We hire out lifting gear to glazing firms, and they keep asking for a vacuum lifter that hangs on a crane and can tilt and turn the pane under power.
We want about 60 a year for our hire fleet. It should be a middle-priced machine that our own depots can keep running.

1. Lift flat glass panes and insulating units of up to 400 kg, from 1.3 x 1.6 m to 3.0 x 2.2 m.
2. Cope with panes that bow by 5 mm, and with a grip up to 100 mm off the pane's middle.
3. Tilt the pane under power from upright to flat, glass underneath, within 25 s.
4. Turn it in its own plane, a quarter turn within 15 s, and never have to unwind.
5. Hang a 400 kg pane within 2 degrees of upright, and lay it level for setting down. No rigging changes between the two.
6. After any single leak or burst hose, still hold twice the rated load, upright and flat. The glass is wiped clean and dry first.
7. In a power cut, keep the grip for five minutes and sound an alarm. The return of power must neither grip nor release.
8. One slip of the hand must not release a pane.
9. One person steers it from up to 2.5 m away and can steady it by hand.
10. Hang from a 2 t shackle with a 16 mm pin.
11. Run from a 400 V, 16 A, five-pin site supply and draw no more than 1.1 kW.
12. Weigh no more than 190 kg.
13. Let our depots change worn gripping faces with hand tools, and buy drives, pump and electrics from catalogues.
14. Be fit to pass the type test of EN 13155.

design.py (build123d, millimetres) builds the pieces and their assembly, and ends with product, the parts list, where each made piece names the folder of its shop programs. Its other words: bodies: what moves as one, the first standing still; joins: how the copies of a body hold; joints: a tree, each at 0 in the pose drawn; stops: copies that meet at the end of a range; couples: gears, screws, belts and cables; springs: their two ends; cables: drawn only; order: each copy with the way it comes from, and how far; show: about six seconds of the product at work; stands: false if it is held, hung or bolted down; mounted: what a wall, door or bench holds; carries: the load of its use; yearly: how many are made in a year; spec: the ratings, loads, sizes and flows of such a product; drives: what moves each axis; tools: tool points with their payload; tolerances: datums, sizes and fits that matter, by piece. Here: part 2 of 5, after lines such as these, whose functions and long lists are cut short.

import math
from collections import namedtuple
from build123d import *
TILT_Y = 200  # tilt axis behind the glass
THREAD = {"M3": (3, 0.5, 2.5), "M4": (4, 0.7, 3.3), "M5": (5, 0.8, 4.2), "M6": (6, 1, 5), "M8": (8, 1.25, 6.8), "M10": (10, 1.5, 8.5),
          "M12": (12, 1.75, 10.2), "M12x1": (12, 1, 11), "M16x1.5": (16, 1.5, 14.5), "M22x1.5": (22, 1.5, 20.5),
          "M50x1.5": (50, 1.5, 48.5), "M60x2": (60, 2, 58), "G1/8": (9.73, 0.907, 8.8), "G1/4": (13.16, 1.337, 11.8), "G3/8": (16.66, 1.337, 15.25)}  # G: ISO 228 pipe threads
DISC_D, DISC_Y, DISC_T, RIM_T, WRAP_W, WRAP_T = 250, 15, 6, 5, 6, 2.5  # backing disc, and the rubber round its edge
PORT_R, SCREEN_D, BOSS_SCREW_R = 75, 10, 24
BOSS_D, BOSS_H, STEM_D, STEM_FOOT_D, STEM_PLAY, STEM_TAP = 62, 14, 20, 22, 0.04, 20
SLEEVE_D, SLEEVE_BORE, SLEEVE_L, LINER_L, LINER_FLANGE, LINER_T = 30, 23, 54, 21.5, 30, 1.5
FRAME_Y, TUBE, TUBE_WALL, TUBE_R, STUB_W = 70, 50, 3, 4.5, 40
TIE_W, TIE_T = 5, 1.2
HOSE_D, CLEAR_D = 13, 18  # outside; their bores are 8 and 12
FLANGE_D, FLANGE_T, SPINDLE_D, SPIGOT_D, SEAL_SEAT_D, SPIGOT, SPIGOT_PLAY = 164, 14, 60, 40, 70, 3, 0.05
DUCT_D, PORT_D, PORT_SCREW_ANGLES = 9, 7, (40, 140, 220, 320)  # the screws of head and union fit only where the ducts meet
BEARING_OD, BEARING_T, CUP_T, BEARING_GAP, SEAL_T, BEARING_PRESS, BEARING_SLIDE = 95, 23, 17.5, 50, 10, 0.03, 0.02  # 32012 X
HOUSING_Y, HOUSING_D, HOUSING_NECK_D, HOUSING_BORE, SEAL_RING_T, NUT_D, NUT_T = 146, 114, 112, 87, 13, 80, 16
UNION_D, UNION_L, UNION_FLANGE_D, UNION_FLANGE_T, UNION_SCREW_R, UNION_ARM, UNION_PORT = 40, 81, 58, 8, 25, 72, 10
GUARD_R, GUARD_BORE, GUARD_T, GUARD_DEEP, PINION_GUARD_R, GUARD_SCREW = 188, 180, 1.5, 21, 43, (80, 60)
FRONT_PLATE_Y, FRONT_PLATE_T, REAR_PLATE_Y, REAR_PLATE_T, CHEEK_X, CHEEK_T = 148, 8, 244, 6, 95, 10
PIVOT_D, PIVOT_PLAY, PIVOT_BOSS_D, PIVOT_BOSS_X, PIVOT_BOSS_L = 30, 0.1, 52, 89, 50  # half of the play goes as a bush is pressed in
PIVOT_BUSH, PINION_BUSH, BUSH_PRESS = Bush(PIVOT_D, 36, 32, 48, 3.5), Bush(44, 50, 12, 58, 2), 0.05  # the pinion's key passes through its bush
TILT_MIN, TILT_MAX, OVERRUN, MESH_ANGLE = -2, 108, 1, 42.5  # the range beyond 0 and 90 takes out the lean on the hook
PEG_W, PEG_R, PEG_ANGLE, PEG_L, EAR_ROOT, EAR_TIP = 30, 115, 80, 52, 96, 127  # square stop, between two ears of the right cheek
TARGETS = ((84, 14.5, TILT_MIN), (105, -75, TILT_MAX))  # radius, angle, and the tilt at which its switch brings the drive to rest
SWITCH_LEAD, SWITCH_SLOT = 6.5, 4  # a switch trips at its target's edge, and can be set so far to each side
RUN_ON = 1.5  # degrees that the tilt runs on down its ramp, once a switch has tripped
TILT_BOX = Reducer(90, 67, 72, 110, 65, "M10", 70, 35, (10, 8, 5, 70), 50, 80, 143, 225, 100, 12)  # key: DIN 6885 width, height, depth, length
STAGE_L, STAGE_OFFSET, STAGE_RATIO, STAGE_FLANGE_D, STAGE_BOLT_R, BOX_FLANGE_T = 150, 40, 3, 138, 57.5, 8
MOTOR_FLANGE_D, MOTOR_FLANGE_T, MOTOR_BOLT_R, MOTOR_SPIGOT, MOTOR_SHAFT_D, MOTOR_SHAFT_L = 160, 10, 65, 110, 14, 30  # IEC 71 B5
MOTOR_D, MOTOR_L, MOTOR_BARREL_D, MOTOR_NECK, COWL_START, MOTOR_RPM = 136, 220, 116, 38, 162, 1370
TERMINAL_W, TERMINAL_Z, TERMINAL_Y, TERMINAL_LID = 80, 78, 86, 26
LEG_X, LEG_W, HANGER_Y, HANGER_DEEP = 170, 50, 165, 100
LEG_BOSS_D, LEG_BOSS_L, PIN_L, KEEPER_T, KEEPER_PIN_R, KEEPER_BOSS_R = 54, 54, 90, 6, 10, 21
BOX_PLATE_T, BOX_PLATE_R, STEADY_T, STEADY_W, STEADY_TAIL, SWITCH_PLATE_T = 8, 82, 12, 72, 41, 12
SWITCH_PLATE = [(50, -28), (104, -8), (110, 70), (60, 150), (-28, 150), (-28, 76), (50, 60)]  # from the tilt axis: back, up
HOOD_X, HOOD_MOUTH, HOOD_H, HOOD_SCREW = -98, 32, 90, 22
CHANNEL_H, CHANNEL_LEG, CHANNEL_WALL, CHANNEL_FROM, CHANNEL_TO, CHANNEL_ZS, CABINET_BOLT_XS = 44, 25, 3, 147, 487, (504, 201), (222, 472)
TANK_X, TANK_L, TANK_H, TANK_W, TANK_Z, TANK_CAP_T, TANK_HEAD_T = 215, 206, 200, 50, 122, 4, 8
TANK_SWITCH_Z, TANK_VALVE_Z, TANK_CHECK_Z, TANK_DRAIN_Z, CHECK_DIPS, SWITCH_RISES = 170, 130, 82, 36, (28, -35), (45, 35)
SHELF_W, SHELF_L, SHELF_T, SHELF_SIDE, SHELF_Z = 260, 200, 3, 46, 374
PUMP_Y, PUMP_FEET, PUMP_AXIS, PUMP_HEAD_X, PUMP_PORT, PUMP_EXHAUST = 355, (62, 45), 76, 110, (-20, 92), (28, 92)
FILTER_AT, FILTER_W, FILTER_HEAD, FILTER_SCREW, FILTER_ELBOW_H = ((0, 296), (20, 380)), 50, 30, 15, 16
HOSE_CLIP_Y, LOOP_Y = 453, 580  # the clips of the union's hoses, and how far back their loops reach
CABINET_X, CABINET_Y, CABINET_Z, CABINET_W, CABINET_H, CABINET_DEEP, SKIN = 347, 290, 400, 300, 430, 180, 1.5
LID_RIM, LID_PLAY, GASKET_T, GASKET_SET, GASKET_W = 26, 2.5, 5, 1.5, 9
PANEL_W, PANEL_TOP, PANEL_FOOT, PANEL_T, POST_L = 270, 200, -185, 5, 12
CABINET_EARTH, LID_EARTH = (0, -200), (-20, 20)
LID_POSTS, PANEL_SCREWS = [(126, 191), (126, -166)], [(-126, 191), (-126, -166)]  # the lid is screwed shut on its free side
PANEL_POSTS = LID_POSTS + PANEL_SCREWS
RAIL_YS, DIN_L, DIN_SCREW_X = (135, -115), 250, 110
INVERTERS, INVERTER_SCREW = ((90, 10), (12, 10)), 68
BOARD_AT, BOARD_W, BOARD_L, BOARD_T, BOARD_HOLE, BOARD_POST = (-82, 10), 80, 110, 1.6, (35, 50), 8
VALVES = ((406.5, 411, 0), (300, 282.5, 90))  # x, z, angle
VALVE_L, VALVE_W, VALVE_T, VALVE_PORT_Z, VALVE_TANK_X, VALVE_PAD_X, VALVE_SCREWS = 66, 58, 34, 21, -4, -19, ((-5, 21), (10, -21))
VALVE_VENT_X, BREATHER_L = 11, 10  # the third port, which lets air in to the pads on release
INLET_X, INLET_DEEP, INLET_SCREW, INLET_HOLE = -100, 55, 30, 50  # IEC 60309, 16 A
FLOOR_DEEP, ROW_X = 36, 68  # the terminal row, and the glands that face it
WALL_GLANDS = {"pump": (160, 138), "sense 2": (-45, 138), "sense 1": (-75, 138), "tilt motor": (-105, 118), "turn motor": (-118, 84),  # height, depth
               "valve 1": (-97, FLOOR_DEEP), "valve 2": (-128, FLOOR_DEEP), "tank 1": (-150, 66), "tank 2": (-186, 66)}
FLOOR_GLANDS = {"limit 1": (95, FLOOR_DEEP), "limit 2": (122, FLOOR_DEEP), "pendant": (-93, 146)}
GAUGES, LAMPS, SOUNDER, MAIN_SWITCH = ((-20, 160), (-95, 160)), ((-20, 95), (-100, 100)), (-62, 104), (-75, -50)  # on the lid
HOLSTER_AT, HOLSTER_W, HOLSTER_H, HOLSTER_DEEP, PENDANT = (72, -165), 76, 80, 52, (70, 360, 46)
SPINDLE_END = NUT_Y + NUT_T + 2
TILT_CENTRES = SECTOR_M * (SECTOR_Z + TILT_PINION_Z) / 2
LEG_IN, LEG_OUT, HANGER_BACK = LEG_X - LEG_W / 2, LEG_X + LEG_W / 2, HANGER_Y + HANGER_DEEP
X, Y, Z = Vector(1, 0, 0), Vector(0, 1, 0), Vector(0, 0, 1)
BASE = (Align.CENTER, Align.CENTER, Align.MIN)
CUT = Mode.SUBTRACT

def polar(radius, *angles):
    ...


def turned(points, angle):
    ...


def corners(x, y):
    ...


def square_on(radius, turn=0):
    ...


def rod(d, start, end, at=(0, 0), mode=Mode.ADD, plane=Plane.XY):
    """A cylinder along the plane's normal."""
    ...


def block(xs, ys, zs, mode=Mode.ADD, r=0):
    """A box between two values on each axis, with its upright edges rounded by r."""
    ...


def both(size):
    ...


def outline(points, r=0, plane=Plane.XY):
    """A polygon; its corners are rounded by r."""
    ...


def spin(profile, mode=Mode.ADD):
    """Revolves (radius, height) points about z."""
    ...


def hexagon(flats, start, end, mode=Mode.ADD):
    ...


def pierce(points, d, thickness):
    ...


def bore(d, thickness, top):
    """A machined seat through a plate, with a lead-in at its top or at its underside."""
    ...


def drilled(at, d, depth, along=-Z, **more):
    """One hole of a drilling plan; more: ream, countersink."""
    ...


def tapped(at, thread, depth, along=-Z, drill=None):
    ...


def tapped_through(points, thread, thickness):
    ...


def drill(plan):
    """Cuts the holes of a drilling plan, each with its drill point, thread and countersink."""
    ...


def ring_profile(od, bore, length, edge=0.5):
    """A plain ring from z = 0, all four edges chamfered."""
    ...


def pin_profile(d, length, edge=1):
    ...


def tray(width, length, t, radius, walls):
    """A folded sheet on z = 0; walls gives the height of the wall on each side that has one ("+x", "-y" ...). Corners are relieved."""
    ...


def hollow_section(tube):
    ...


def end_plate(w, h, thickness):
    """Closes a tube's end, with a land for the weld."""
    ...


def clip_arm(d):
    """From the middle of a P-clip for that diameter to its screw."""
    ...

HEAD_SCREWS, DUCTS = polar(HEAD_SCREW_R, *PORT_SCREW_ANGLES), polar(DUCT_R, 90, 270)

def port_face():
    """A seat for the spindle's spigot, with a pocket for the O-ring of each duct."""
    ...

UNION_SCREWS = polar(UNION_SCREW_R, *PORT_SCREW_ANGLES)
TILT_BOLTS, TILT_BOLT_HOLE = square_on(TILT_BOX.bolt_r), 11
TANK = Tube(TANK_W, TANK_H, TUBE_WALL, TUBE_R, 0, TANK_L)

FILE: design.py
KEEPER_ON_PIN, KEEPER_ON_BOSS = polar(KEEPER_PIN_R, 90, 270), polar(KEEPER_BOSS_R, 0, 180)
LEG_BOSS_PROFILE = ring_profile(LEG_BOSS_D, PIVOT_D, LEG_BOSS_L)
LEG_BOSS_PLAN = [tapped((*p, LEG_BOSS_L), "M5", 11) for p in KEEPER_ON_BOSS]


def make_leg_boss():
    with BuildPart() as boss:
        spin(LEG_BOSS_PROFILE)
        drill(LEG_BOSS_PLAN)
    return boss.part


PIN_PROFILE = pin_profile(PIVOT_D - PIVOT_PLAY, PIN_L)
GREASE_Z = PIVOT_BUSH.length / 2  # the grease comes out in the middle of the bush
PIN_PLAN = [*[tapped((*p, PIN_L), "M5", 11) for p in KEEPER_ON_PIN], drilled((0, 0, PIN_L), 8, PIN_L - GREASE_Z + 3), drilled((PIVOT_D / 2, 0, GREASE_Z), 4, PIVOT_D / 2, -X)]
KEEPER_PLAN = tapped_through([(0, 0)], "M6", KEEPER_T)


def make_pivot_pin():
    with BuildPart() as pin:
        spin(PIN_PROFILE)
        drill(PIN_PLAN)
    return pin.part


def make_keeper():
    with BuildPart() as keeper:
        rod(LEG_BOSS_D + 2, 0, KEEPER_T)
        pierce([*KEEPER_ON_PIN, *KEEPER_ON_BOSS], 5.5, KEEPER_T)
        drill(KEEPER_PLAN)
    return keeper.part


TILT_AXIS = polar(TILT_CENTRES, MESH_ANGLE)[0]
PLATE_REACH = TILT_AXIS[0] + TILT_Y - HANGER_Y - 25  # from the pinion forward, over the leg
BOX_PLATE_PLAN = [drilled((*p, 0), TILT_BOLT_HOLE, BOX_PLATE_T + 4, Z) for p in TILT_BOLTS]


def make_gearbox_plate():
    with BuildPart() as plate:
        rod(2 * BOX_PLATE_R, 0, BOX_PLATE_T)
        block((-PLATE_REACH, 0), both(2 * BOX_PLATE_R), (0, BOX_PLATE_T))
        pierce([(0, 0)], 60, BOX_PLATE_T)
        drill(BOX_PLATE_PLAN)
    return plate.part


NIPPLE_ANGLE = MESH_ANGLE - 90
NIPPLE_HOLE = tapped((*polar(HOOD_H / 2, NIPPLE_ANGLE)[0], STEADY_T / 2), "M6", 8, -X.rotate(Axis.Z, NIPPLE_ANGLE), (HOOD_H - PINION_BUSH.od) / 2 + 2)
STEADY_PLAN = [*[tapped((*p, STEADY_T / 2), "M5", 11, -X.rotate(Axis.Z, MESH_ANGLE)) for p in turned([(STEADY_TAIL, s * HOOD_SCREW) for s in (1, -1)], MESH_ANGLE)],
               NIPPLE_HOLE]


def make_steady_plate():
    """Carries the pinion shaft next to its teeth; its head closes the hood's left side."""
    head = [(STEADY_TAIL, HOOD_H / 2), (-HOOD_MOUTH, HOOD_H / 2), (-HOOD_MOUTH, -HOOD_H / 2), (STEADY_TAIL, -HOOD_H / 2)]
    with BuildPart() as plate:
        block((-PLATE_REACH, 0), both(STEADY_W), (0, STEADY_T), r=4)
        extrude(outline(turned(head, MESH_ANGLE), 4), STEADY_T)
        bore(PINION_BUSH.od, STEADY_T, top=True)
        drill(STEADY_PLAN)
    return plate.part


HOOD_W, HOOD_DEEP = HOOD_MOUTH + STEADY_TAIL + GUARD_T, LEG_IN + HOOD_X
HOOD_HOLES = [(s * HOOD_SCREW, HOOD_DEEP - STEADY_T / 2) for s in (1, -1)]


def make_pinion_hood():
    """Open toward the sector only, whose teeth pass its mouth by 3 mm."""
    with BuildPart() as hood:
        tray(HOOD_W, HOOD_H, GUARD_T, GUARD_T, {"+x": HOOD_DEEP, **dict.fromkeys(("+y", "-y"), HOOD_DEEP - STEADY_T - 1)})
        for at in HOOD_HOLES:
            rod(5.5, HOOD_W / 2 - GUARD_T, HOOD_W / 2, at, CUT, Plane.YZ)
    return hood.part


SWITCH_ANGLES = [angle + tilt + (math.degrees(SWITCH_LEAD / r) - RUN_ON) * (1 if tilt > 0 else -1) for r, angle, tilt in TARGETS]
SWITCH_SPOTS = [polar(r, angle)[0] for (r, _, _), angle in zip(TARGETS, SWITCH_ANGLES)]


def make_switch_plate():
    """Holds the stop peg, and both limit switches in slots."""
    with BuildPart() as plate:
        with BuildSketch():
            add(outline(SWITCH_PLATE, 6))
            with PolarLocations(PEG_R, 1, PEG_ANGLE):
                Rectangle(PEG_W + 0.3, PEG_W + 0.3, mode=CUT)
            for at, angle in zip(SWITCH_SPOTS, SWITCH_ANGLES):
                with Locations(at):
                    SlotCenterToCenter(2 * SWITCH_SLOT, 12.5, rotation=angle + 90, mode=CUT)
        extrude(amount=SWITCH_PLATE_T)
    return plate.part


CHANNEL_PLAN = [drilled((x, 0, 0), 9, CHANNEL_WALL + 3, Z) for x in CABINET_BOLT_XS]


def make_cabinet_channel():
    with BuildPart() as channel:
        block((CHANNEL_FROM, CHANNEL_TO), both(CHANNEL_H), (0, CHANNEL_LEG))
        block((CHANNEL_FROM, CHANNEL_TO), both(CHANNEL_H - 2 * CHANNEL_WALL), (CHANNEL_WALL, CHANNEL_LEG), CUT)
        drill(CHANNEL_PLAN)
    return channel.part


def make_tank():
    with BuildPart() as tank:
        hollow_section(TANK)
    return tank.part


TANK_PORTS = {name: [(0, z - TANK_Z)] for name, z in (("switch", TANK_SWITCH_Z), ("valve", TANK_VALVE_Z), ("check", TANK_CHECK_Z), ("drain", TANK_DRAIN_Z))}
TANK_HEAD_PLAN = [*tapped_through(TANK_PORTS["valve"] + TANK_PORTS["check"], "G3/8", TANK_HEAD_T), *tapped_through(TANK_PORTS["drain"], "G1/4", TANK_HEAD_T),
                  *tapped_through(TANK_PORTS["switch"], "G1/8", TANK_HEAD_T)]


def make_tank_cap():
    """Each tank is welded shut and tested on its own, so that the circuits share no seam."""
    with BuildPart() as cap:
        end_plate(TANK_W, TANK_H, TANK_CAP_T)
    return cap.part


def make_tank_head():
    with BuildPart() as head:
        end_plate(TANK_W, TANK_H, TANK_HEAD_T)
        drill(TANK_HEAD_PLAN)
    return head.part


SHELF_Y = HANGER_BACK + SHELF_L / 2
PUMP_BOLTS = [(x, y + PUMP_Y - SHELF_Y) for x, y in corners(*PUMP_FEET)]
FILTER_SCREWS = [(x + s * FILTER_SCREW, y - SHELF_Y) for x, y in FILTER_AT for s in (1, -1)]
HOSE_CLIP_XS = [x - FILTER_W / 2 - FILTER_ELBOW_H for x, _ in FILTER_AT]
HOSE_CLIP_SCREWS = [(x + s * clip_arm(HOSE_D), HOSE_CLIP_Y - SHELF_Y) for x, s in zip(HOSE_CLIP_XS, (-1, 1))]


def make_pump_shelf():
    with BuildPart() as shelf:
        tray(SHELF_W, SHELF_L, SHELF_T, SHELF_T, {"+x": SHELF_SIDE, "-x": SHELF_SIDE})
        pierce(PUMP_BOLTS, 6.6, SHELF_T)
        pierce(FILTER_SCREWS + HOSE_CLIP_SCREWS, 5.5, SHELF_T)
    return shelf.part


# ---------------------------------------------------------------- cabinet
CABINET_BOLTS = [(CABINET_X - x, z - CABINET_Z) for z in CHANNEL_ZS for x in CABINET_BOLT_XS]
VALVE_HOLES = [(CABINET_X - x - v.X, z - CABINET_Z + v.Y) for x, z, turn in VALVES for v in (Vector(p).rotate(Axis.Z, turn) for p in VALVE_SCREWS)]
INLET_SCREWS = corners(INLET_SCREW, INLET_SCREW)


def make_cabinet():
    # Folded from one blank; its corner seams and reliefs are then welded shut, but are drawn open
    w, h = CABINET_W / 2, CABINET_H / 2
    with BuildPart() as box:
        tray(CABINET_W, CABINET_H, SKIN, SKIN, dict.fromkeys(("+x", "-x", "+y", "-y"), CABINET_DEEP))
        pierce(CABINET_BOLTS, 9, SKIN)
        pierce(PANEL_POSTS, 5.5, SKIN)
        pierce(VALVE_HOLES, 5.4, SKIN)  # for clinch nuts
        pierce([CABINET_EARTH], 4, SKIN)
        for at in WALL_GLANDS.values():
            rod(16.3, w - SKIN, w, at, CUT, Plane.YZ)
        for at in FLOOR_GLANDS.values():
            rod(16.3, h - SKIN, h, at, CUT, Plane.XZ)
        rod(INLET_HOLE, SKIN - h, -h, (INLET_X, INLET_DEEP), CUT, Plane.XZ)
        for x, z in INLET_SCREWS:
            rod(4.5, SKIN - h, -h, (INLET_X + x, INLET_DEEP + z), CUT, Plane.XZ)
    return box.part


LID_W, LID_H = CABINET_W + 2 * (LID_PLAY + SKIN), CABINET_H + 2 * (LID_PLAY + SKIN)


def make_cabinet_lid():
    mirrored = lambda points: [(-x, y) for x, y in points]  # the lid faces the other way
    with BuildPart() as lid:
        tray(LID_W, LID_H, SKIN, SKIN, dict.fromkeys(("+x", "-x", "+y", "-y"), LID_RIM))
        pierce(mirrored(GAUGES), 13.5, SKIN)
        pierce(mirrored([*LAMPS, SOUNDER, MAIN_SWITCH]), 22.3, SKIN)
        pierce(mirrored(LID_POSTS), 5.5, SKIN)
        pierce(mirrored([LID_EARTH]), 4, SKIN)
    return lid.part


def make_lid_gasket():
    with BuildPart() as gasket:
        block(both(CABINET_W + 2), both(CABINET_H + 2), (0, GASKET_T), r=2)
        block(both(CABINET_W - 2 * GASKET_W), both(CABINET_H - 2 * GASKET_W), (0, GASKET_T), CUT, r=3)
    return gasket.part


DIN_SCREWS = [(s * DIN_SCREW_X, y) for y in RAIL_YS for s in (1, -1)]
INVERTER_SCREWS = [(x, y + s * INVERTER_SCREW) for x, y in INVERTERS for s in (1, -1)]
BOARD_POSTS = [(BOARD_AT[0] + x, BOARD_AT[1] + y) for x, y in corners(*BOARD_HOLE)]
EARTH_AT = (-45, 191)
PANEL_PLAN = [*tapped_through([*DIN_SCREWS, *INVERTER_SCREWS, EARTH_AT], "M4", PANEL_T), *tapped_through(BOARD_POSTS, "M3", PANEL_T)]


def make_mounting_panel():
    with BuildPart() as panel:
        block(both(PANEL_W), (PANEL_FOOT, PANEL_TOP), (0, PANEL_T), r=4)
        pierce(PANEL_POSTS, 5.5, PANEL_T)
        drill(PANEL_PLAN)
    return panel.part


def make_holster():
    """A pocket for the pendant; the edges of its three walls are welded to the lid."""
    with BuildPart() as holster:
        tray(HOLSTER_W, HOLSTER_H, SKIN, SKIN, dict.fromkeys(("+x", "-x", "-y"), HOLSTER_DEEP))
    return holster.part


def make_alarm_board():
    with BuildPart() as board:
        block(both(BOARD_W), both(BOARD_L), (0, BOARD_T))
        pierce(corners(*BOARD_HOLE), 3.2, BOARD_T)
    return board.part


# ---------------------------------------------------------------- standard fasteners
HEX_HEAD = {4: (7, 2.8, 3.2), 5: (8, 3.5, 4.7), 6: (10, 4, 5.2), 8: (13, 5.3, 6.8), 10: (16, 6.4, 8.4)}  # flats, head, nut
CAP_HEAD = {4: 7, 5: 8.5, 6: 10, 8: 13, 10: 16, 12: 18}
BUTTON_HEAD = {3: 5.7, 4: 7.6, 5: 9.5, 8: 14}
KEY_SIZE = {3: 2, 4: 2.5, 5: 3, 6: 4, 8: 5, 10: 6, 12: 8}


def shank(d, length):
    edge = min(0.6, 0.12 * d)
    return [(d / 2, 0), (d / 2, edge - length), (d / 2 - edge, -length), (0, -length)]


def make_cap_screw(d, length):
    r = CAP_HEAD[d] / 2
    with BuildPart() as screw:
        spin([(0, d), (r - 0.1 * d, d), (r, 0.9 * d), (r, 0), *shank(d, length)])
        hexagon(0.75 * d, d / 2, d, CUT)
    return screw.part


def make_button_screw(d, length):
    r, high = BUTTON_HEAD[d] / 2, 0.55 * d
    with BuildPart() as screw:
        spin([(0, high), (0.42 * r, high), (0.75 * r, 0.7 * high), (r, 0.2 * high), (r, 0), *shank(d, length)])
        hexagon(0.9 * KEY_SIZE[d], 0.4 * high, high, CUT)
    return screw.part


def make_countersunk_screw(d, length):
    with BuildPart() as screw:
        spin([(0, 0), (1.12 * d, 0), (d / 2, -0.62 * d), *shank(d, length)[1:]])
        hexagon(KEY_SIZE[d], -0.4 * d, 0, CUT)
    return screw.part


def make_hex_bolt(d, length):
    flats, high, _ = HEX_HEAD[d]
    with BuildPart() as bolt:
        spin([(0, 0), *shank(d, length)])
        hexagon(flats, 0, high)
    return bolt.part


def make_nut(d, flats=None, high=None):
    with BuildPart() as nut:
        hexagon(flats or HEX_HEAD[d][0], 0, high or HEX_HEAD[d][2])
        pierce([(0, 0)], d, high or HEX_HEAD[d][2])
    return nut.part


def make_washer(bore, od, t):
    with BuildPart() as washer:
        rod(od, 0, t)
        pierce([(0, 0)], bore, t)
    return washer.part


def make_dowel(d, length):
    with BuildPart() as dowel:
        spin(pin_profile(d, length, d / 10))
    return dowel.part


def make_spring_pin(d, length):
    with BuildPart() as pin:
        spin(ring_profile(d, 0.6 * d, length))
        block((0, d), both(1.2), (0, length), CUT)
    return pin.part


def make_stud(d, length):
    with BuildPart() as stud:
        spin([(0, 0), (d / 2, 0), (d / 2, length - 0.5), (d / 2 - 0.5, length), (0, length)])
    return stud.part


def make_weld_nut():
    with BuildPart() as nut:
        block(both(14), both(14), (0, 6.5), r=1)
        pierce([(0, 0)], 8, 6.5)
    return nut.part


def make_clinch_nut():
    with BuildPart() as nut:
        spin([(2, -0.9), (2.7, -0.9), (2.7, 0), (3.95, 0), (3.95, 2), (2, 2)])
    return nut.part


def make_o_ring(bore, wire):
    with BuildPart() as ring:
        Torus((bore + wire) / 2, wire / 2)
    return ring.part


def make_lock_nut(d, high):
    with BuildPart() as nut:
        flats, _, metal = HEX_HEAD[d]
        hexagon(flats, 0, metal)
        rod(0.9 * flats, metal, high)
        pierce([(0, 0)], d, high)
    return nut.part


GREASE_NIPPLE_D = 6  # thread, major diameter
GREASE_NIPPLE_DEEP = 5.5  # length of the thread
GREASE_NIPPLE_AF = 7  # hexagon, across flats
GREASE_NIPPLE_BODY = 3  # height of the hexagon
GREASE_NIPPLE_ANGLE = 0  # the head's lean from the thread's axis
GREASE_NIPPLE_Z = 3  # height at which the head's axis leaves the thread's
GREASE_NIPPLE_OUT = 0  # along the head's axis to its foot
GREASE_NIPPLE_HEAD = 6.5  # diameter of the head's bead, which the coupler grips


def make_grease_nipple_nipple():
    lean = math.radians(GREASE_NIPPLE_ANGLE)
    along = (math.sin(lean), 0, math.cos(lean))
    with BuildPart() as nipple:
        Cylinder(GREASE_NIPPLE_D / 2, GREASE_NIPPLE_DEEP, align=(Align.CENTER, Align.CENTER, Align.MAX))
        chamfer(nipple.edges().group_by(Axis.Z)[0], 0.6)
        with BuildSketch():
            RegularPolygon(GREASE_NIPPLE_AF / 2, 6, major_radius=False, rotation=30)  # a flat faces +x
        extrude(amount=GREASE_NIPPLE_BODY)
        with BuildSketch(Plane(origin=(0, 0, GREASE_NIPPLE_Z), x_dir=(along[2], 0, -along[0]), z_dir=(0, -1, 0))):  # half the head
            f = GREASE_NIPPLE_OUT
            Polygon((0, 0), (3, 0), (3, f), (2.45, f + 1.4), (2.45, f + 2.8), (GREASE_NIPPLE_HEAD / 2, f + 3.8), (GREASE_NIPPLE_HEAD / 2, f + 4.9), (1.6, f + 7.5),
                    (0, f + 7.5), align=None)
        revolve(axis=Axis((0, 0, GREASE_NIPPLE_Z), along))
        with Locations(Plane(origin=(0, 0, GREASE_NIPPLE_Z), x_dir=(along[2], 0, -along[0]), z_dir=along).offset(GREASE_NIPPLE_OUT + 7.5)):
            Cylinder(1, 1, mode=Mode.SUBTRACT)
            with Locations((0, 0, -0.9)):
                Sphere(0.9)  # the ball that closes it
        with Locations((0, 0, -GREASE_NIPPLE_DEEP)):
            Cylinder(1.25, GREASE_NIPPLE_DEEP + GREASE_NIPPLE_Z, align=(Align.CENTER, Align.CENTER, Align.MIN), mode=Mode.SUBTRACT)
    return nipple.part


P_CLIP_W = 12  # width of the steel band
P_CLIP_T = 0.8  # thickness of the band
P_CLIP_LINER = 1.5  # thickness of the rubber under the band
P_CLIP_BEND = 1.5  # inner radius of the upper leg's bend
P_CLIP_HOLE = 5.3  # screw hole
P_CLIP_END = 6  # from the screw to the legs' end
P_CLIP_RUN = 5.03  # straight rubber on the lower leg
P_CLIP_ARC = 283  # how far the rubber goes round the loop
P_CLIP_WIDE = 14.4  # width over the rubber


def clip_height(d):
    return d / 2 + P_CLIP_LINER + P_CLIP_T


def make_p_clip_band(d):
    end = clip_arm(d) + P_CLIP_END
    r, b = d / 2 + P_CLIP_LINER + P_CLIP_T / 2, P_CLIP_BEND + P_CLIP_T / 2  # to the middle of the band: the loop, the upper leg's bend
    zl, zu = r + P_CLIP_T / 2, 1.5 * P_CLIP_T + 0.2
    fall = math.asin((zl - zu - b) / (r + b))
    xb = (r + b) * math.cos(fall)
    deg = math.degrees(fall)
    with BuildPart() as band:
        with BuildLine(Plane.XZ) as path:
            Line((end, P_CLIP_T / 2), (0, P_CLIP_T / 2))
            CenterArc((0, zl), r, -90, -270 - deg)
            CenterArc((xb, zu + b), b, 180 - deg, 90 + deg)
            Line((xb, zu), (end, zu))
        with BuildSketch(Plane(origin=(end, 0, P_CLIP_T / 2), x_dir=(0, 1, 0), z_dir=(-1, 0, 0))):
            Rectangle(P_CLIP_W, P_CLIP_T)
        sweep(path=path.line)
        with Locations((clip_arm(d), 0)):
            Cylinder(P_CLIP_HOLE / 2, 10, mode=Mode.SUBTRACT)
        fillet(band.edges().filter_by(Axis.Z).group_by(Axis.X)[-1], 0.4 * P_CLIP_W)  # the legs' rounded ends
    return band.part


def make_p_clip_liner(d):
    with BuildPart() as liner:
        with BuildSketch(Plane.YZ) as channel:  # a channel that grips the band's edges
            with Locations((0, (P_CLIP_T + P_CLIP_LINER - 0.8) / 2)):
                Rectangle(P_CLIP_WIDE, P_CLIP_T + P_CLIP_LINER + 0.8)
            with Locations((0, P_CLIP_T / 2)):
                Rectangle(P_CLIP_W + 0.1, P_CLIP_T + 0.1, mode=Mode.SUBTRACT)
            with Locations((0, -0.5)):
                Rectangle(P_CLIP_W - 4, 1.2, mode=Mode.SUBTRACT)
        extrude(amount=P_CLIP_RUN)
        revolve(channel.sketch, axis=Axis((0, 0, clip_height(d)), (0, 1, 0)), revolution_arc=P_CLIP_ARC)
        split(bisect_by=Plane.XY)  # the screw presses the lips flat on the face below
    return liner.part


def make_earth_lug():
    with BuildPart() as lug:
        rod(8, 0, 0.8)
        block((0, 9), both(4), (0, 0.8))
        rod(4.5, 8, 16, (0, 2.25), plane=Plane.YZ)
        pierce([(0, 0)], 4.3, 0.8)
    return lug.part


def make_key(box):
    width, high, _, length = box.key
    with BuildPart() as key:
        with BuildSketch():
            SlotOverall(length - 0.1, width)
        extrude(amount=high)
    return key.part


def make_standoff(d, flats, length, stud, socket):
    with BuildPart() as post:
        hexagon(flats, 0, length)
        rod(d, -stud, 0)
        rod(d, length - socket, length, mode=CUT)
    return post.part


TORQUE_PIN_L = SPINDLE_END + UNION_FLANGE_T + 12 - REAR_PLATE_Y - REAR_PLATE_T


def make_torque_pin():
    with BuildPart() as pin:
        spin([(0, TORQUE_PIN_L + 7), (8, TORQUE_PIN_L + 7), (8, TORQUE_PIN_L), (5, TORQUE_PIN_L), (5, 0), *shank(8, 13)])
        hexagon(5, TORQUE_PIN_L + 3, TORQUE_PIN_L + 7, CUT)
    return pin.part


# ---------------------------------------------------------------- bought: bearings and seals
def make_stem_liner():
    b, r = STEM_D / 2 + 0.01, SLEEVE_BORE / 2
    with BuildPart() as liner:
        spin([(b, LINER_T - LINER_L), (r - 0.5, LINER_T - LINER_L), (r, LINER_T - LINER_L + 1.2), (r, 0), (LINER_FLANGE / 2, 0), (LINER_FLANGE / 2, LINER_T), (b, LINER_T)])
    return liner.part


RACE = (41, 46)  # radii of the cup's raceway at its back and over the bearing's whole width


def make_bearing_cup():
    """The cup's back lies on z = 0."""
    mouth = RACE[0] + (RACE[1] - RACE[0]) * CUP_T / BEARING_T
    with BuildPart() as cup:
        spin([(RACE[0] + 0.04, 0), (BEARING_OD / 2 - 1.5, 0), (BEARING_OD / 2, 1.5), (BEARING_OD / 2, CUP_T), (mouth + 0.04, CUP_T)])
    return cup.part


def make_bearing_cone():
    """Inner ring with its rollers and cage, as their envelope."""
    at = lambda z: (RACE[0] + (RACE[1] - RACE[0]) * z / BEARING_T, z)
    b = SPINDLE_D / 2
    with BuildPart() as cone:
        spin([(b, 0), (b + 4, 0), (b + 4, 2), at(2), at(18), (b + 9, 19.5), (b + 9, BEARING_T), (b + 1.5, BEARING_T), (b, BEARING_T - 1.5)])
    return cone.part


def make_lip_seal():
    b, r = SEAL_SEAT_D / 2, BEARING_OD / 2
    with BuildPart() as seal:
        spin([(b + 1, 0), (r, 0), (r, SEAL_T), (r - 2, SEAL_T), (r - 2, 2.5), (b + 4, 2.5), (b + 3, 8), (b, 7), (b, 6)])
    return seal.part


NUT_PLAN = [tapped((*p, NUT_T / 2), "M6", (NUT_D - SPINDLE_D) / 2 + 1, -Vector(p).normalized(), 12) for p in polar(NUT_D / 2, 45, 135)]


def make_set_screw(d, length):
    with BuildPart() as screw:
        spin([(0, 0), *shank(d, length)])
        hexagon(d / 2, -d / 2, 0, CUT)
    return screw.part


def make_spindle_nut():
    with BuildPart() as nut:
        spin(ring_profile(NUT_D, SPINDLE_D, NUT_T, 1))
        with PolarLocations(NUT_D / 2, 4):
            Box(6, 7, 3 * NUT_T, mode=CUT)
        drill(NUT_PLAN)
    return nut.part


UNION_PORTS = polar(UNION_PORT, 0, 180)


def make_union_rotor():
    with BuildPart() as rotor:
        spin([(0, 0), (UNION_FLANGE_D / 2, 0), (UNION_FLANGE_D / 2, UNION_FLANGE_T), (12, UNION_FLANGE_T), (12, 52), (14, 52), (14, 58), (0, 58)])
        port_face()
        pierce(DUCTS, PORT_D, UNION_FLANGE_T - 0.5)
        pierce(UNION_SCREWS, 4.5, UNION_FLANGE_T)
    return rotor.part


def make_union_housing():
    start = UNION_FLANGE_T + 1
    with BuildPart() as housing:
        rod(UNION_D, start, UNION_L)
        block(both(18), (0, -UNION_ARM - 9), (start + 4, start + 9), r=4)  # torque arm
        block(both(10.6), (6 - UNION_ARM, -UNION_ARM - 10), (start, start + 10), CUT)
        spin([(0, 0), (12.03, 0), (12.03, 51.9), (14.1, 51.9), (14.1, 58.1), (0, 58.1)], CUT)
        drill([tapped((*p, UNION_L), "G1/8", 8) for p in UNION_PORTS])
    return housing.part


# ---------------------------------------------------------------- bought: drives
def worm_plane(box):
    """Along the worm, from the wheel's middle toward the input."""
    return Plane((0, -box.centres, 0), x_dir=Y, z_dir=X)


def make_reducer_case(box):
    """z is the output axis and x the way to the input; the worm lies on the -y side."""
    k, worm = box.centres / TILT_BOX.centres, worm_plane(box)
    with BuildPart() as case:
        rod(178 * k, -38 * k, 38 * k)
        for z in (-19 * k, 0, 19 * k):  # ribs round the drum
            rod(196 * k, z - 2, z + 2)
        rod(2 * box.bolt_r + 20 * k, -box.side, box.side)
        rod(box.spigot - SPIGOT_PLAY, -box.side - SPIGOT, box.side + SPIGOT)
        rod(76 * k, -96 * k, box.inlet, plane=worm)
        rod(STAGE_FLANGE_D, box.inlet - BOX_FLANGE_T, box.inlet, plane=worm)
        block(both(6), (60 * k, 96 * k), both(2 * box.side - 2))
        extrude(outline(polar(14 * k, 0, 90, 180, 270), plane=Plane.XZ.offset(-80 * k)), -20 * k)
        for ends, hole in (((47 * k, 114 * k), 78 * k), ((-94 * k, -52 * k), -79 * k)):
            for side in (1, -1):
                block(ends, (-135 * k, 102 * k), (side * 34 * k, side * 45 * k))
                holes = [(14 * k, (hole, side * 56 * k)), *[(11 * k, (hole + 17 * k, side * 47 * k))] * (hole > 0)]
                for face, inward in ((102 * k, -k), (-135 * k, k)):  # cored feet
                    block(ends, (face, face + 18 * inward), (side * 34 * k, side * box.foot))
                    block((ends[0] + 6 * k, ends[1] - 6 * k), (face, face + 5 * inward), (side * 39 * k, side * (box.foot - 5 * k)), CUT)
                    for d, at in holes:
                        rod(d + 10 * k, -face, -face - 5 * inward, at, plane=Plane.XZ)
                    for d, at in holes:
                        rod(d, -face, -face - 18 * inward, at, CUT, Plane.XZ)
        for side in (1, -1):  # pockets beside the cross rib
            for way in (1, -1):
                block((way * 9 * k, way * 36 * k), (64 * k, 90 * k), (side * 46 * k, side * (box.side - 4)), CUT)
        rod(150 * k, -30 * k, 30 * k, mode=CUT)  # oil room
        rod(box.hub + 1, -box.hollow, box.hollow, mode=CUT)
        rod(box.race, 12 - box.side, box.side - 12, mode=CUT)
        rod(56 * k, -88 * k, box.inlet - 20, mode=CUT, plane=worm)
        rod(26, 0, box.inlet, mode=CUT, plane=worm)
        for p in square_on(STAGE_BOLT_R, box.clock):
            rod(9, box.inlet - BOX_FLANGE_T, box.inlet, p, CUT, worm)
        drill(reducer_plan(box))
    return case.part


def reducer_plan(box):
    return [tapped((*p, box.side), box.bolt, 16 if box is TILT_BOX else 14, drill=17) for p in square_on(box.bolt_r)]


def keyway(bore, width, high, start, end):
    rod(bore, start, end, mode=CUT)
    block((0, bore / 2 + high), both(width), (start, end), CUT)


def make_worm_wheel(box):
    """Hollow output shaft with its bronze wheel; the teeth aren't drawn."""
    k, (width, high, depth, _) = box.centres / TILT_BOX.centres, box.key
    with BuildPart() as wheel:
        rod(box.hub, -box.hollow, box.hollow)
        rod(box.hub + 10, -box.side + 27.1, box.side - 27.1)
        rod(140 * k - 0.5, -16 * k, 16 * k)
        keyway(box.bore, width, high - depth + 0.3, -box.hollow, box.hollow)
    return wheel.part


def make_wheel_bearing(box):
    return make_washer(box.hub + 0.06, box.race, 15)


def make_worm(box):
    k = box.centres / TILT_BOX.centres
    with BuildPart() as worm:
        rod(25, -86 * k, box.inlet - 1)
        rod(40 * k, -74 * k + 2.1, box.inlet - 34.1)
        keyway(MOTOR_SHAFT_D, 5, 2.3, box.inlet - MOTOR_SHAFT_L - 2, box.inlet)
    return worm.part


def make_worm_bearing(box):
    return make_washer(25.06, 56 * box.centres / TILT_BOX.centres, 14 * box.centres / TILT_BOX.centres + 2)


STAGE_GEARS, STAGE_BASE_T, STAGE_TOP_T = (72, 90), 19, 12
STAGE_PLAN = [*[tapped((*p, 0), "M8", 14, Z, 15) for p in square_on(STAGE_BOLT_R)],
              *[tapped((STAGE_OFFSET + x, y, STAGE_L), "M8", STAGE_TOP_T + 1, drill=STAGE_TOP_T + 2) for x, y in square_on(MOTOR_BOLT_R)]]


def make_stage_case():
    """z runs along the worm, from the reducer to the motor, whose axis lies off toward +x."""
    motor, top = (STAGE_OFFSET, 0), STAGE_L - STAGE_TOP_T
    with BuildPart() as case:
        rod(STAGE_FLANGE_D, 0, STAGE_BASE_T)
        extrude(outline(polar(54, *range(15, 375, 30)), 6, Plane.XY.offset(STAGE_BASE_T)), 82)  # faceted gear housing
        rod(88, STAGE_BASE_T, top - 16)
        with Locations((*motor, STAGE_BASE_T)):
            Cone(16, 41, top - STAGE_BASE_T, align=BASE)
        for size, foot in (((55, 16), STAGE_BASE_T), ((53, 44), top - 36)):  # raised band, and the lug at its head
            with Locations(Pos(0, 0, foot) * Rot(0, 0, 135)):
                Box(*size, top - 16 - foot, align=(Align.MIN, Align.CENTER, Align.MIN))
        for angle in (-100, -72, 0, 72, 100):  # ribs up to the motor flange
            rib = outline([(0, STAGE_BASE_T), (18, STAGE_BASE_T), (42, top - 24), (47, top), (0, top)], plane=Plane.XZ)
            extrude(Pos(*motor) * Rot(0, 0, angle) * rib, 2.5, both=True)
        rod(MOTOR_FLANGE_D, top, STAGE_L, motor)
        rod(MOTOR_SPIGOT, STAGE_L - 4, STAGE_L, motor, CUT)
        rod(66, STAGE_GEARS[0] - 0.1, STAGE_GEARS[1] + 0.1, mode=CUT)
        rod(20.06, 0, STAGE_GEARS[1] + 12, mode=CUT)
        rod(26.06, STAGE_GEARS[0] - 0.1, STAGE_L - 9.9, motor, CUT)
        rod(22.1, STAGE_GEARS[1], STAGE_L, motor, CUT)
        drill(STAGE_PLAN)
    return case.part

def motor_shaft(start, way):
    """IEC 71 shaft end with its key."""
    rod(MOTOR_SHAFT_D, start, start + way * MOTOR_SHAFT_L)
    block((0, MOTOR_SHAFT_D / 2 + 2), both(5), (start + way * 6, start + way * 26))


def make_stage_wheel():
    with BuildPart() as wheel:
        rod(20, 0, STAGE_GEARS[1] + 11)
        rod(2 * STAGE_OFFSET * STAGE_RATIO / (STAGE_RATIO + 1) - 0.3, *STAGE_GEARS)
        motor_shaft(0, -1)
    return wheel.part


def make_stage_pinion():
    with BuildPart() as pinion:
        rod(2 * STAGE_OFFSET / (STAGE_RATIO + 1), STAGE_GEARS[0], STAGE_GEARS[1] + 2)
        rod(26, STAGE_GEARS[1] + 2, STAGE_L - 10)
        rod(22, STAGE_L - 10, STAGE_L - 5)
        keyway(MOTOR_SHAFT_D, 5, 2.3, STAGE_L - MOTOR_SHAFT_L - 2, STAGE_L)
    return pinion.part


PACK, PACK_D, GAP_D, MOTOR_BEARING_ZS, BRAKE_Z, BRAKE_T = (-120, -60), 106, 66, (-20, -156), -COWL_START, 32
MOTOR_ELBOW = Plane((TERMINAL_W / 2 + 11, TERMINAL_Y - 13, -TERMINAL_Z), z_dir=(1, -1, 4))  # angled gland
MOTOR_ELBOW_L = 24
RATING_PLATE, RIVET_IN, TIE_BOLT_R = (-MOTOR_NECK - 20, -MOTOR_NECK - 106), 18, 62


def make_motor_housing():
    """The flange's face lies on z = 0 and the terminal box faces +y."""
    fins = (-COWL_START + 8, -MOTOR_NECK - 6)
    with BuildPart() as housing:
        spin([(0, 3.5), (MOTOR_SPIGOT / 2 - 0.02, 3.5), (MOTOR_SPIGOT / 2 - 0.02, 0), (MOTOR_FLANGE_D / 2, 0), (MOTOR_FLANGE_D / 2, -MOTOR_FLANGE_T), (55, -MOTOR_FLANGE_T),
              (52, -14), (52, -MOTOR_NECK + 4),
              (MOTOR_BARREL_D / 2 + 3, -MOTOR_NECK), (MOTOR_BARREL_D / 2 + 3, fins[1]), (MOTOR_BARREL_D / 2, fins[1]), (MOTOR_BARREL_D / 2, fins[0]),
              (MOTOR_D / 2 - 3, fins[0]),
              (MOTOR_D / 2 - 3, -COWL_START), (0, -COWL_START)])
        with BuildSketch(Plane.XY.offset(fins[0])):
            with PolarLocations(MOTOR_D / 2 - 6, 28):
                Rectangle(10, 3)
        extrude(amount=fins[1] - fins[0])
        block((-MOTOR_D / 2, -MOTOR_D / 2 + 1.5), both(56), RATING_PLATE)
        for z in (RATING_PLATE[0] - RIVET_IN, RATING_PLATE[1] + RIVET_IN):
            rod(4, -MOTOR_D / 2 - 1, -MOTOR_D / 2, (0, z), plane=Plane.YZ)
        block((-MOTOR_FLANGE_D / 2 - 1, -MOTOR_FLANGE_D / 2 + 2), both(20), (-2, 2 - MOTOR_FLANGE_T))  # pad on the flange's rim
        for p in square_on(TIE_BOLT_R):  # tie bolts, and their lugs on the end shield
            rod(13, -MOTOR_NECK, fins[1] - 2, p)
            rod(5, fins[1], fins[0], p)
        terminal_box(MOTOR_BARREL_D / 2 - 22, TERMINAL_Y)
        block((-TERMINAL_W / 2 - 2, 0), (MOTOR_BARREL_D / 2 - 6, TERMINAL_Y), (-TERMINAL_Z, -TERMINAL_Z - 28))  # boss of the spare cable entry
        rod(21, 0, MOTOR_ELBOW.origin.X + 9.5, tuple(MOTOR_ELBOW.origin)[1:], plane=Plane.YZ)
        rod(18, 0, MOTOR_ELBOW_L, plane=MOTOR_ELBOW)
        rod(PACK_D, -MOTOR_NECK - 4, -COWL_START + 18, mode=CUT)
        rod(35, MOTOR_BEARING_ZS[1], MOTOR_BEARING_ZS[0] + 11, mode=CUT)
        rod(16, -COWL_START, 4, mode=CUT)
        for p in square_on(MOTOR_BOLT_R):
            rod(10, -MOTOR_FLANGE_T, 0, p, CUT)
    return housing.part


def terminal_box(start, end):
    with BuildSketch(Plane.XZ.offset(-end)) as section:
        with Locations((0, -TERMINAL_Z)):
            RectangleRounded(TERMINAL_W, TERMINAL_W, 9)
    extrude(section.sketch, end - start)


def make_motor_lid():
    with BuildPart() as lid:
        terminal_box(TERMINAL_Y, TERMINAL_Y + TERMINAL_LID)
        fillet(lid.edges().group_by(Axis.Y)[-1], 4)
    return lid.part


def make_motor_cowl():
    r, end = MOTOR_D / 2, -MOTOR_L
    with BuildPart() as cowl:
        spin([(r - 3, 8 - COWL_START), (r, 8 - COWL_START), (r, end + 26), (r - 12, end), (0, end), (0, end + 1), (r - 12.6, end + 1), (r - 1, end + 26), (r - 1, -COWL_START),
              (r - 3, -COWL_START)])
        with BuildSketch(Plane.XY.offset(end)):  # air inlet
            with PolarLocations(34, 14):
                SlotOverall(32, 6)
        extrude(amount=1, mode=CUT)
        for p in square_on(1):  # the heads of its four screws
            rod(7, r - 0.5, r + 2, plane=Plane((0, 0, 4 - COWL_START), z_dir=p))
    return cowl.part


def make_motor_stator():
    b, r = GAP_D / 2 + 0.3, PACK_D / 2
    with BuildPart() as stator:
        spin([(b, PACK[0]), (b + 3, PACK[0]), (b + 3, PACK[0] - 18), (r - 6, PACK[0] - 18), (r - 6, PACK[0]), (r, PACK[0]), (r, PACK[1]), (r - 6, PACK[1]),
              (r - 6, PACK[1] + 18),
              (b + 3, PACK[1] + 18), (b + 3, PACK[1]), (b, PACK[1])])
    return stator.part


def make_motor_rotor():
    fan = BRAKE_Z - BRAKE_T - 4
    with BuildPart() as rotor:
        rod(15, fan, 0)
        rod(20, MOTOR_BEARING_ZS[1] + 11.1, MOTOR_BEARING_ZS[0] - 0.1)
        rod(GAP_D, *PACK)
        rod(76, BRAKE_Z - 8, BRAKE_Z - 2)  # brake disc
        rod(104, fan - 2, fan)
        with BuildSketch(Plane.XY.offset(fan - 16)):
            with PolarLocations(32, 8):
                Rectangle(38, 2)
        extrude(amount=14)
        motor_shaft(0, 1)
    return rotor.part


def make_motor_brake():
    with BuildPart() as brake:
        spin([(38.5, BRAKE_Z), (43.5, BRAKE_Z), (43.5, BRAKE_Z - BRAKE_T), (10, BRAKE_Z - BRAKE_T), (10, BRAKE_Z - 8.2), (38.5, BRAKE_Z - 8.2)])
    return brake.part


# ---------------------------------------------------------------- bought: vacuum parts
Fitting = namedtuple("Fitting", "thread reach flats clip bore")
TAIL_18, TAIL_14, TAIL_38_SMALL = Fitting("G1/8", 7, 13, 15.5, 5), Fitting("G1/4", 8, 17, 15.5, 6), Fitting("G3/8", 8, 20, 15.5, 6)  # for hose 8
TAIL_38 = Fitting("G3/8", 8, 20, 19.5, 9)  # for hose 12
PAD_TAIL = TAIL_14._replace(reach=DISC_T - 0.5)  # a short parallel thread, which ends inside the backing disc
TAIL_L, ELBOW_H, ELBOW_L, PAD_ELBOW_H, PAD_ELBOW_L, PUSH_IN_L, CHECK_L, TANK_ELBOW_H, STUB_TAIL = 20, 19, 50, 16, 26, 14, 44, 48, 24


def clipped_tail(fitting, start, end, plane=Plane.XY):
    """The barb, with the hose's end and a worm clip round it."""
    rod(fitting.clip - 4, start, end, plane=plane)
    rod(fitting.clip, end - 10, end, plane=plane)
    rod(6.5, -8, 7, (fitting.clip / 2 + 1, 0), plane=Plane(plane.from_local_coords((0, 0, end - 5)), x_dir=plane.x_dir, z_dir=plane.y_dir))


def make_hose_tail(fitting, stand=0):
    """stand: a taper thread stops so far short of its hexagon."""
    with BuildPart() as tail:
        rod(THREAD[fitting.thread][0], -fitting.reach, stand + 1)
        hexagon(fitting.flats, stand, 6)
        clipped_tail(fitting, 6, TAIL_L)
        rod(fitting.bore, -fitting.reach, TAIL_L, mode=CUT)
    return tail.part


def elbow_plane(high):
    return Plane((0, 0, high), x_dir=Z, z_dir=X)


def make_hose_elbow(fitting, high, length):
    """The tail points along +x."""
    with BuildPart() as elbow:
        rod(THREAD[fitting.thread][0], -fitting.reach, 1)
        hexagon(fitting.flats, 0, 6)
        rod(fitting.flats - 2, 6, high + fitting.clip / 2 - 1)
        clipped_tail(fitting, 0, length, elbow_plane(high))
        rod(fitting.bore, -fitting.reach, high + 2, mode=CUT)
        rod(fitting.bore - 1, 0, length, mode=CUT, plane=elbow_plane(high))
    return elbow.part


def make_push_in():
    with BuildPart() as fitting:
        rod(THREAD["G1/8"][0], -6, 0)
        hexagon(13, 0, 8)
        rod(12, 8, PUSH_IN_L)
        rod(5, -6, PUSH_IN_L, mode=CUT)
    return fitting.part


GAUGE_GRIP, GAUGE_ELBOW_H, GAUGE_ELBOW_L = 8, 19, 18


def make_gauge_elbow():
    """Screws on the gauge's stem, against a flat seal; the tube leaves along +x."""
    with BuildPart() as elbow:
        hexagon(17, 0, GAUGE_GRIP + 4)
        rod(13, GAUGE_GRIP + 4, GAUGE_ELBOW_H + 7)
        rod(12, 0, GAUGE_ELBOW_L, plane=elbow_plane(GAUGE_ELBOW_H))
        rod(THREAD["G1/4"][0], 0, GAUGE_GRIP, mode=CUT)
        rod(5, 0, GAUGE_ELBOW_H + 3, mode=CUT)
        rod(4, 0, GAUGE_ELBOW_L, mode=CUT, plane=elbow_plane(GAUGE_ELBOW_H))
    return elbow.part


TANK_SWITCH_LEAD = (18, 0, 12)


def make_tank_switch():
    """Its lead leaves along +x."""
    with BuildPart() as switch:
        rod(THREAD["G1/8"][0], -TAIL_18.reach, 0)
        hexagon(22, 0, 6)
        spin([(0, 6), (12, 6), (12, 28), (10, 30), (0, 30)])
        rod(9, 0, TANK_SWITCH_LEAD[0], plane=elbow_plane(TANK_SWITCH_LEAD[2]))
        rod(3, -TAIL_18.reach, 0, mode=CUT)
    return switch.part


def make_drain_plug():
    with BuildPart() as plug:
        rod(THREAD["G1/4"][0], -8, 0)
        hexagon(17, 0, 7)
    return plug.part


def make_screen():
    with BuildPart() as screen:
        rod(SCREEN_D, 0, 3)
        pierce([(0, 0), *polar(2.8, *range(0, 360, 60))], 1.6, 3)
    return screen.part


def make_cable_tie(hose):
    """Round a rail, and round a hose in front of it if there is one."""
    h = TUBE / 2

    def loop(grow):
        with BuildSketch() as shape:
            RectangleRounded(TUBE + 2 * grow, TUBE + 2 * grow, TUBE_R + grow)
            if hose:
                add(outline([(-h + 2 - grow, -h - grow + 1), (-5 - grow, -h - HOSE_D - 2 - grow), (5 + grow, -h - HOSE_D - 2 - grow), (h - 2 + grow, -h - grow + 1)]))
        return shape.sketch

    with BuildPart() as tie:
        extrude(loop(TIE_T), TIE_W)
        block((-h - 6, -h), (-8, -2), (0, TIE_W))  # the lock
        extrude(loop(0), TIE_W, mode=CUT)
    return tie.part


VALVE_PLAN = [tapped((VALVE_TANK_X, -VALVE_W / 2, VALVE_PORT_Z), "G3/8", 10, Y, 22), tapped((VALVE_PAD_X, VALVE_W / 2, VALVE_PORT_Z), "G3/8", 10, -Y, 22)]
VALVE_VENT = tapped((VALVE_VENT_X, VALVE_W / 2, VALVE_PORT_Z), "G3/8", BREATHER_L, -Y, 22)
VALVE_CAP, VALVE_PLUG = 14, (38, 39, 18)


def make_valve_body():
    with BuildPart() as body:
        block(both(VALVE_L), both(VALVE_W), (0, VALVE_T), r=1)
        block(both(42), both(14), (VALVE_T - 0.4, VALVE_T), CUT, r=1)  # recess for the label
        pierce(VALVE_SCREWS, 4.5, VALVE_T)
        for at in VALVE_SCREWS:
            rod(7.5, VALVE_T - 4, VALVE_T, at, CUT)
        drill([*VALVE_PLAN, VALVE_VENT])
    return body.part


def make_breather():
    with BuildPart() as breather:
        rod(THREAD["G3/8"][0], -BREATHER_L, 0)
        hexagon(10, 3 - BREATHER_L, 0, CUT)
        pierce(polar(3.4, *range(0, 360, 60)), 2.5, -BREATHER_L)
    return breather.part


def make_valve_foot():
    with BuildPart() as cap:
        block((-VALVE_L / 2 - VALVE_CAP, -VALVE_L / 2), both(VALVE_W + 2), (0.5, VALVE_T), r=2)
    return cap.part


def make_valve_coil():
    """Pilot head, coil with its nut, and the cable plug."""
    start = VALVE_L / 2 + VALVE_CAP
    with BuildPart() as coil:
        block((VALVE_L / 2, start), both(VALVE_W + 2), (0.5, VALVE_T), r=2)
        block((start, start + 14), (-15, 22), (6, VALVE_T - 3), r=2)
        for y in (-8, 15):  # the pilot's screws
            rod(6, VALVE_T - 3, VALVE_T - 1, (start + 7, y))
        block((start + 14, start + 45), (-17, 24), (3, VALVE_T), r=3)
        block((start + 12, start + 44), (24, 48), (4, VALVE_T - 2), r=3)
        rod(16, start + 45, start + 51, (-6, 18), plane=Plane.YZ)
        rod(16, VALVE_PLUG[0], start + 12, VALVE_PLUG[1:], plane=Plane.YZ)
    return coil.part


FILTER_SENSE = (0, 22, -FILTER_HEAD / 2)
FILTER_PLAN = [*[tapped((s * FILTER_W / 2, 0, -FILTER_HEAD / 2), "G3/8", 10, -s * X, 12) for s in (1, -1)], tapped(FILTER_SENSE, "G1/8", 7, -Y)]
FILTER_TAPS = [tapped((s * FILTER_SCREW, 0, 0), "M5", 5.8, drill=5.9) for s in (1, -1)]


def make_filter_head():
    with BuildPart() as head:
        block(both(FILTER_W), both(2 * FILTER_SENSE[1]), (-FILTER_HEAD, 0), r=6)
        drill(FILTER_PLAN + FILTER_TAPS)
    return head.part


def make_filter_bowl():
    with BuildPart() as bowl:
        spin([(19, 0), (21, 0), (21, -52), (12, -64), (0, -64), (0, -62), (11, -62), (19, -51)])
    return bowl.part


def make_filter_element():
    return make_washer(14, 24, 42)


PUMP_PLAN = [*[tapped((*p, 0), "M6", 11, Z, 12) for p in corners(*PUMP_FEET)], *[tapped((PUMP_HEAD_X, *p), "G3/8", 10, -X) for p in (PUMP_PORT, PUMP_EXHAUST)]]
PUMP_GLAND = (10, 60, PUMP_AXIS + 62)


def make_pump():
    """Dry vane pump on its motor, standing on four rubber feet."""
    axis = Plane((0, 0, PUMP_AXIS), x_dir=Y, z_dir=X)
    with BuildPart() as pump:
        for p in corners(*PUMP_FEET):
            rod(20, 0, 16, p)
        block(both(2 * PUMP_FEET[0] + 22), both(2 * PUMP_FEET[1] + 22), (16, 22), r=8)
        rod(104, -70, 40, plane=axis)
        with BuildSketch(axis.offset(-70)):
            with PolarLocations(54, 18):
                Rectangle(10, 3)
        extrude(amount=105)
        rod(120, -112, -70, plane=axis)
        rod(122, 35, PUMP_HEAD_X, plane=axis)
        block((-45, 30), (-36, 40), (PUMP_AXIS + 40, PUMP_AXIS + 74), r=6)
        rod(18, 0, -PUMP_GLAND[1], (PUMP_GLAND[0], PUMP_GLAND[2]), plane=Plane.XZ)
        drill(PUMP_PLAN)
    return pump.part


def make_silencer():
    with BuildPart() as silencer:
        rod(THREAD["G3/8"][0], -8, 0)
        hexagon(19, 0, 5)
        spin([(0, 5), (8.5, 5), (7, 26), (0, 26)])
        rod(9, -8, 23, mode=CUT)
        for z in (10, 15, 20):
            rod(3, -10, 10, (0, z), CUT, Plane.XZ)
    return silencer.part


TEE_H, TEE_SPAN, TEE_L = 40, 14, 32
NOZZLE_D, NOZZLE_BORE, NOZZLE_L, NOZZLE_X = 6, 1, 8, 12  # one in each tail of the tee, so that an open line can't take the whole pump


def make_pump_tee():
    with BuildPart() as tee:
        rod(THREAD["G3/8"][0], -8, TEE_H)
        hexagon(20, 0, 8)
        block(both(20), both(2 * TEE_SPAN + 18), (TEE_H - 10, TEE_H + 10), r=3)
        for s in (1, -1):
            clipped_tail(TAIL_14, 0, TEE_L, Plane((0, s * TEE_SPAN, TEE_H), x_dir=Z, z_dir=X))
            rod(6, 0, TEE_L, (s * TEE_SPAN, TEE_H), CUT, Plane.YZ)
        rod(9, -8, TEE_H + 2, mode=CUT)
        rod(8, -TEE_SPAN - 4, TEE_SPAN + 4, (0, TEE_H), CUT, Plane.XZ)
    return tee.part


# ---------------------------------------------------------------- bought: electric parts
def make_inlet_base():
    with BuildPart() as base:
        block(both(75), both(75), (0, 6), r=7)
        spin([(0, -10), (INLET_HOLE / 2 - 1, -10), (INLET_HOLE / 2 - 1, 0), (37, 0), (37, 22), (35, 24), (25, 24), (25, 14), (0, 14)])
        pierce(INLET_SCREWS, 4.5, 6)
    return base.part


def make_inlet_body():
    with BuildPart() as body:
        spin([(0, 15), (25, 15), (25, 24), (34, 24), (34, 34), (31, 38), (30, 60), (25, 60), (25, 68), (0, 68)])
        with BuildSketch(Plane.XY.offset(40)):  # grip ribs
            with PolarLocations(30.5, 12):
                Rectangle(3, 3)
        extrude(amount=20)
    return body.part


def make_inlet_cap():
    with BuildPart() as cap:
        spin([(0, 69), (25, 69), (25, 60), (33, 60), (33, 70), (27, 72), (27, 82), (29, 82), (29, 94), (24, 100), (0, 100)])
        block((-34, -22), both(22), (70, 86), r=2)  # hinge and lip of the spring lid
        block((-24, -19), both(26), (86, 103), r=1)
    return cap.part


GLAND_L = 25


def make_gland():
    with BuildPart() as gland:
        spin([(5, -8), (8, -8), (8, 0), (8, 6), (10.6, 7), (10.6, 19), (7.6, GLAND_L), (5, GLAND_L)])
        hexagon(19, 0, 3.5)
        rod(10, -8, GLAND_L, mode=CUT)
    return gland.part


SWITCH_L = 52


def make_limit_switch():
    """The sensing face lies on z = 0."""
    with BuildPart() as switch:
        spin([(0, 0), (5.2, 0), (5.2, 4), (6, 4), (6, SWITCH_L - 8), (4.5, SWITCH_L - 8), (4.5, SWITCH_L), (0, SWITCH_L)])
    return switch.part


DIN_W, DIN_H, DIN_T, DIN_HAT = 35, 7.5, 1, 27  # top-hat rail, EN 60715


def make_din_rail():
    with BuildPart() as rail:
        block(both(DIN_L), both(DIN_HAT), (0, DIN_H))
        block(both(DIN_L), both(DIN_W), (DIN_H - DIN_T, DIN_H))
        block(both(DIN_L), both(DIN_HAT - 2 * DIN_T), (DIN_T, DIN_H), CUT)
        pierce([(DIN_SCREW_X, 0), (-DIN_SCREW_X, 0)], 4.5, DIN_T)
    return rail.part


DIN_CONTACTOR_W = 45  # width along the rail
DIN_CONTACTOR_H = 58  # height across it
DIN_CONTACTOR_D = 73  # depth from the rail's face
DIN_CONTACTOR_NOSE = 34.8  # height of the front
DIN_CONTACTOR_SH = 51.1  # depth of the shoulders


def make_din_contactor_case():
    UP = (Align.CENTER, Align.CENTER, Align.MIN)
    return Box(DIN_CONTACTOR_W, DIN_CONTACTOR_H, DIN_CONTACTOR_SH + 5.5, align=UP) + Box(DIN_CONTACTOR_W, DIN_CONTACTOR_NOSE, DIN_CONTACTOR_D + 5.5, align=UP) - Box(DIN_CONTACTOR_W + 2, 32, 5.5, align=UP) - Pos(0, 0, 4.3) * Box(DIN_CONTACTOR_W + 2, 35.2, 1.2, align=UP) - [Pos(0, y * DIN_CONTACTOR_H / 2, 0.55 * DIN_CONTACTOR_SH + 5.5) * Box(0.5 * min(DIN_CONTACTOR_W, 18), 16, 8) for y in (-1, 1)]


CONTACTOR_X, CONTACTOR_SEAT = -16, 5.5  # it slides on along the upper rail, and the modules on both sides hold it
# name: width, height, depth, rail, places along it
MODULES = {"Breaker": (53, 84, 70, 0, [-92]), "Phase monitor": (22, 84, 70, 0, [-49.5]),
           "Pump starter": (45, 90, 78, 0, [29]), "Power supply": (40, 90, 100, 0, [78]), "Release relay": (22.5, 90, 100, 0, [111]),
           "Grip relay": (16, 76, 66, 1, [-112]), "Relay": (16, 76, 66, 1, [-95, -78, -61]), "Vacuum switch": (28, 62, 56, 1, [-34, -4]),
           "Terminal row": (104, 52, 44, 1, [ROW_X])}


def make_module(name):
    """Snaps on the rail with two sprung hooks; a terminal step at its top and bottom."""
    width, high, deep, _, _ = MODULES[name]
    with BuildPart() as module:
        block(both(width), both(high), (DIN_H - 3, 0.7 * deep))
        block(both(width), both(0.55 * high), (0.7 * deep, deep))
        hook, foot = DIN_W / 2, DIN_H - DIN_T
        seat = [(hook + 0.2, DIN_H - 3), (hook - 0.5, foot), (hook, foot), (hook, DIN_H)]
        extrude(outline([*seat, *[(-y, z) for y, z in seat[::-1]]], plane=Plane.YZ), width, both=True, mode=CUT)
        for s in (1, -1):
            block(both(width), (s * (hook + 1.5), s * (hook + 3)), (0, DIN_H + 14), CUT)
            block(both(width), (s * (hook - 1), s * hook), (DIN_H, DIN_H + 14), CUT)
    return module.part


INVERTER = (68, 124, 108)


def make_inverter():
    width, high, deep = INVERTER
    with BuildPart() as inverter:
        block(both(width), both(2 * INVERTER_SCREW + 12), (0, 3), r=3)
        block(both(width), both(high), (3, deep), r=3)
        with GridLocations(9, 0, 7, 1):  # heat sink
            with Locations((0, 0, 6)):
                Box(5, high, 26, align=BASE, mode=CUT)
        block(both(44), (14, 44), (deep - 1, deep), CUT)
        pierce([(0, INVERTER_SCREW), (0, -INVERTER_SCREW)], 4.5, 3)
    return inverter.part


GAUGE_D, GAUGE_T, GAUGE_STEM = 63, 34, 16
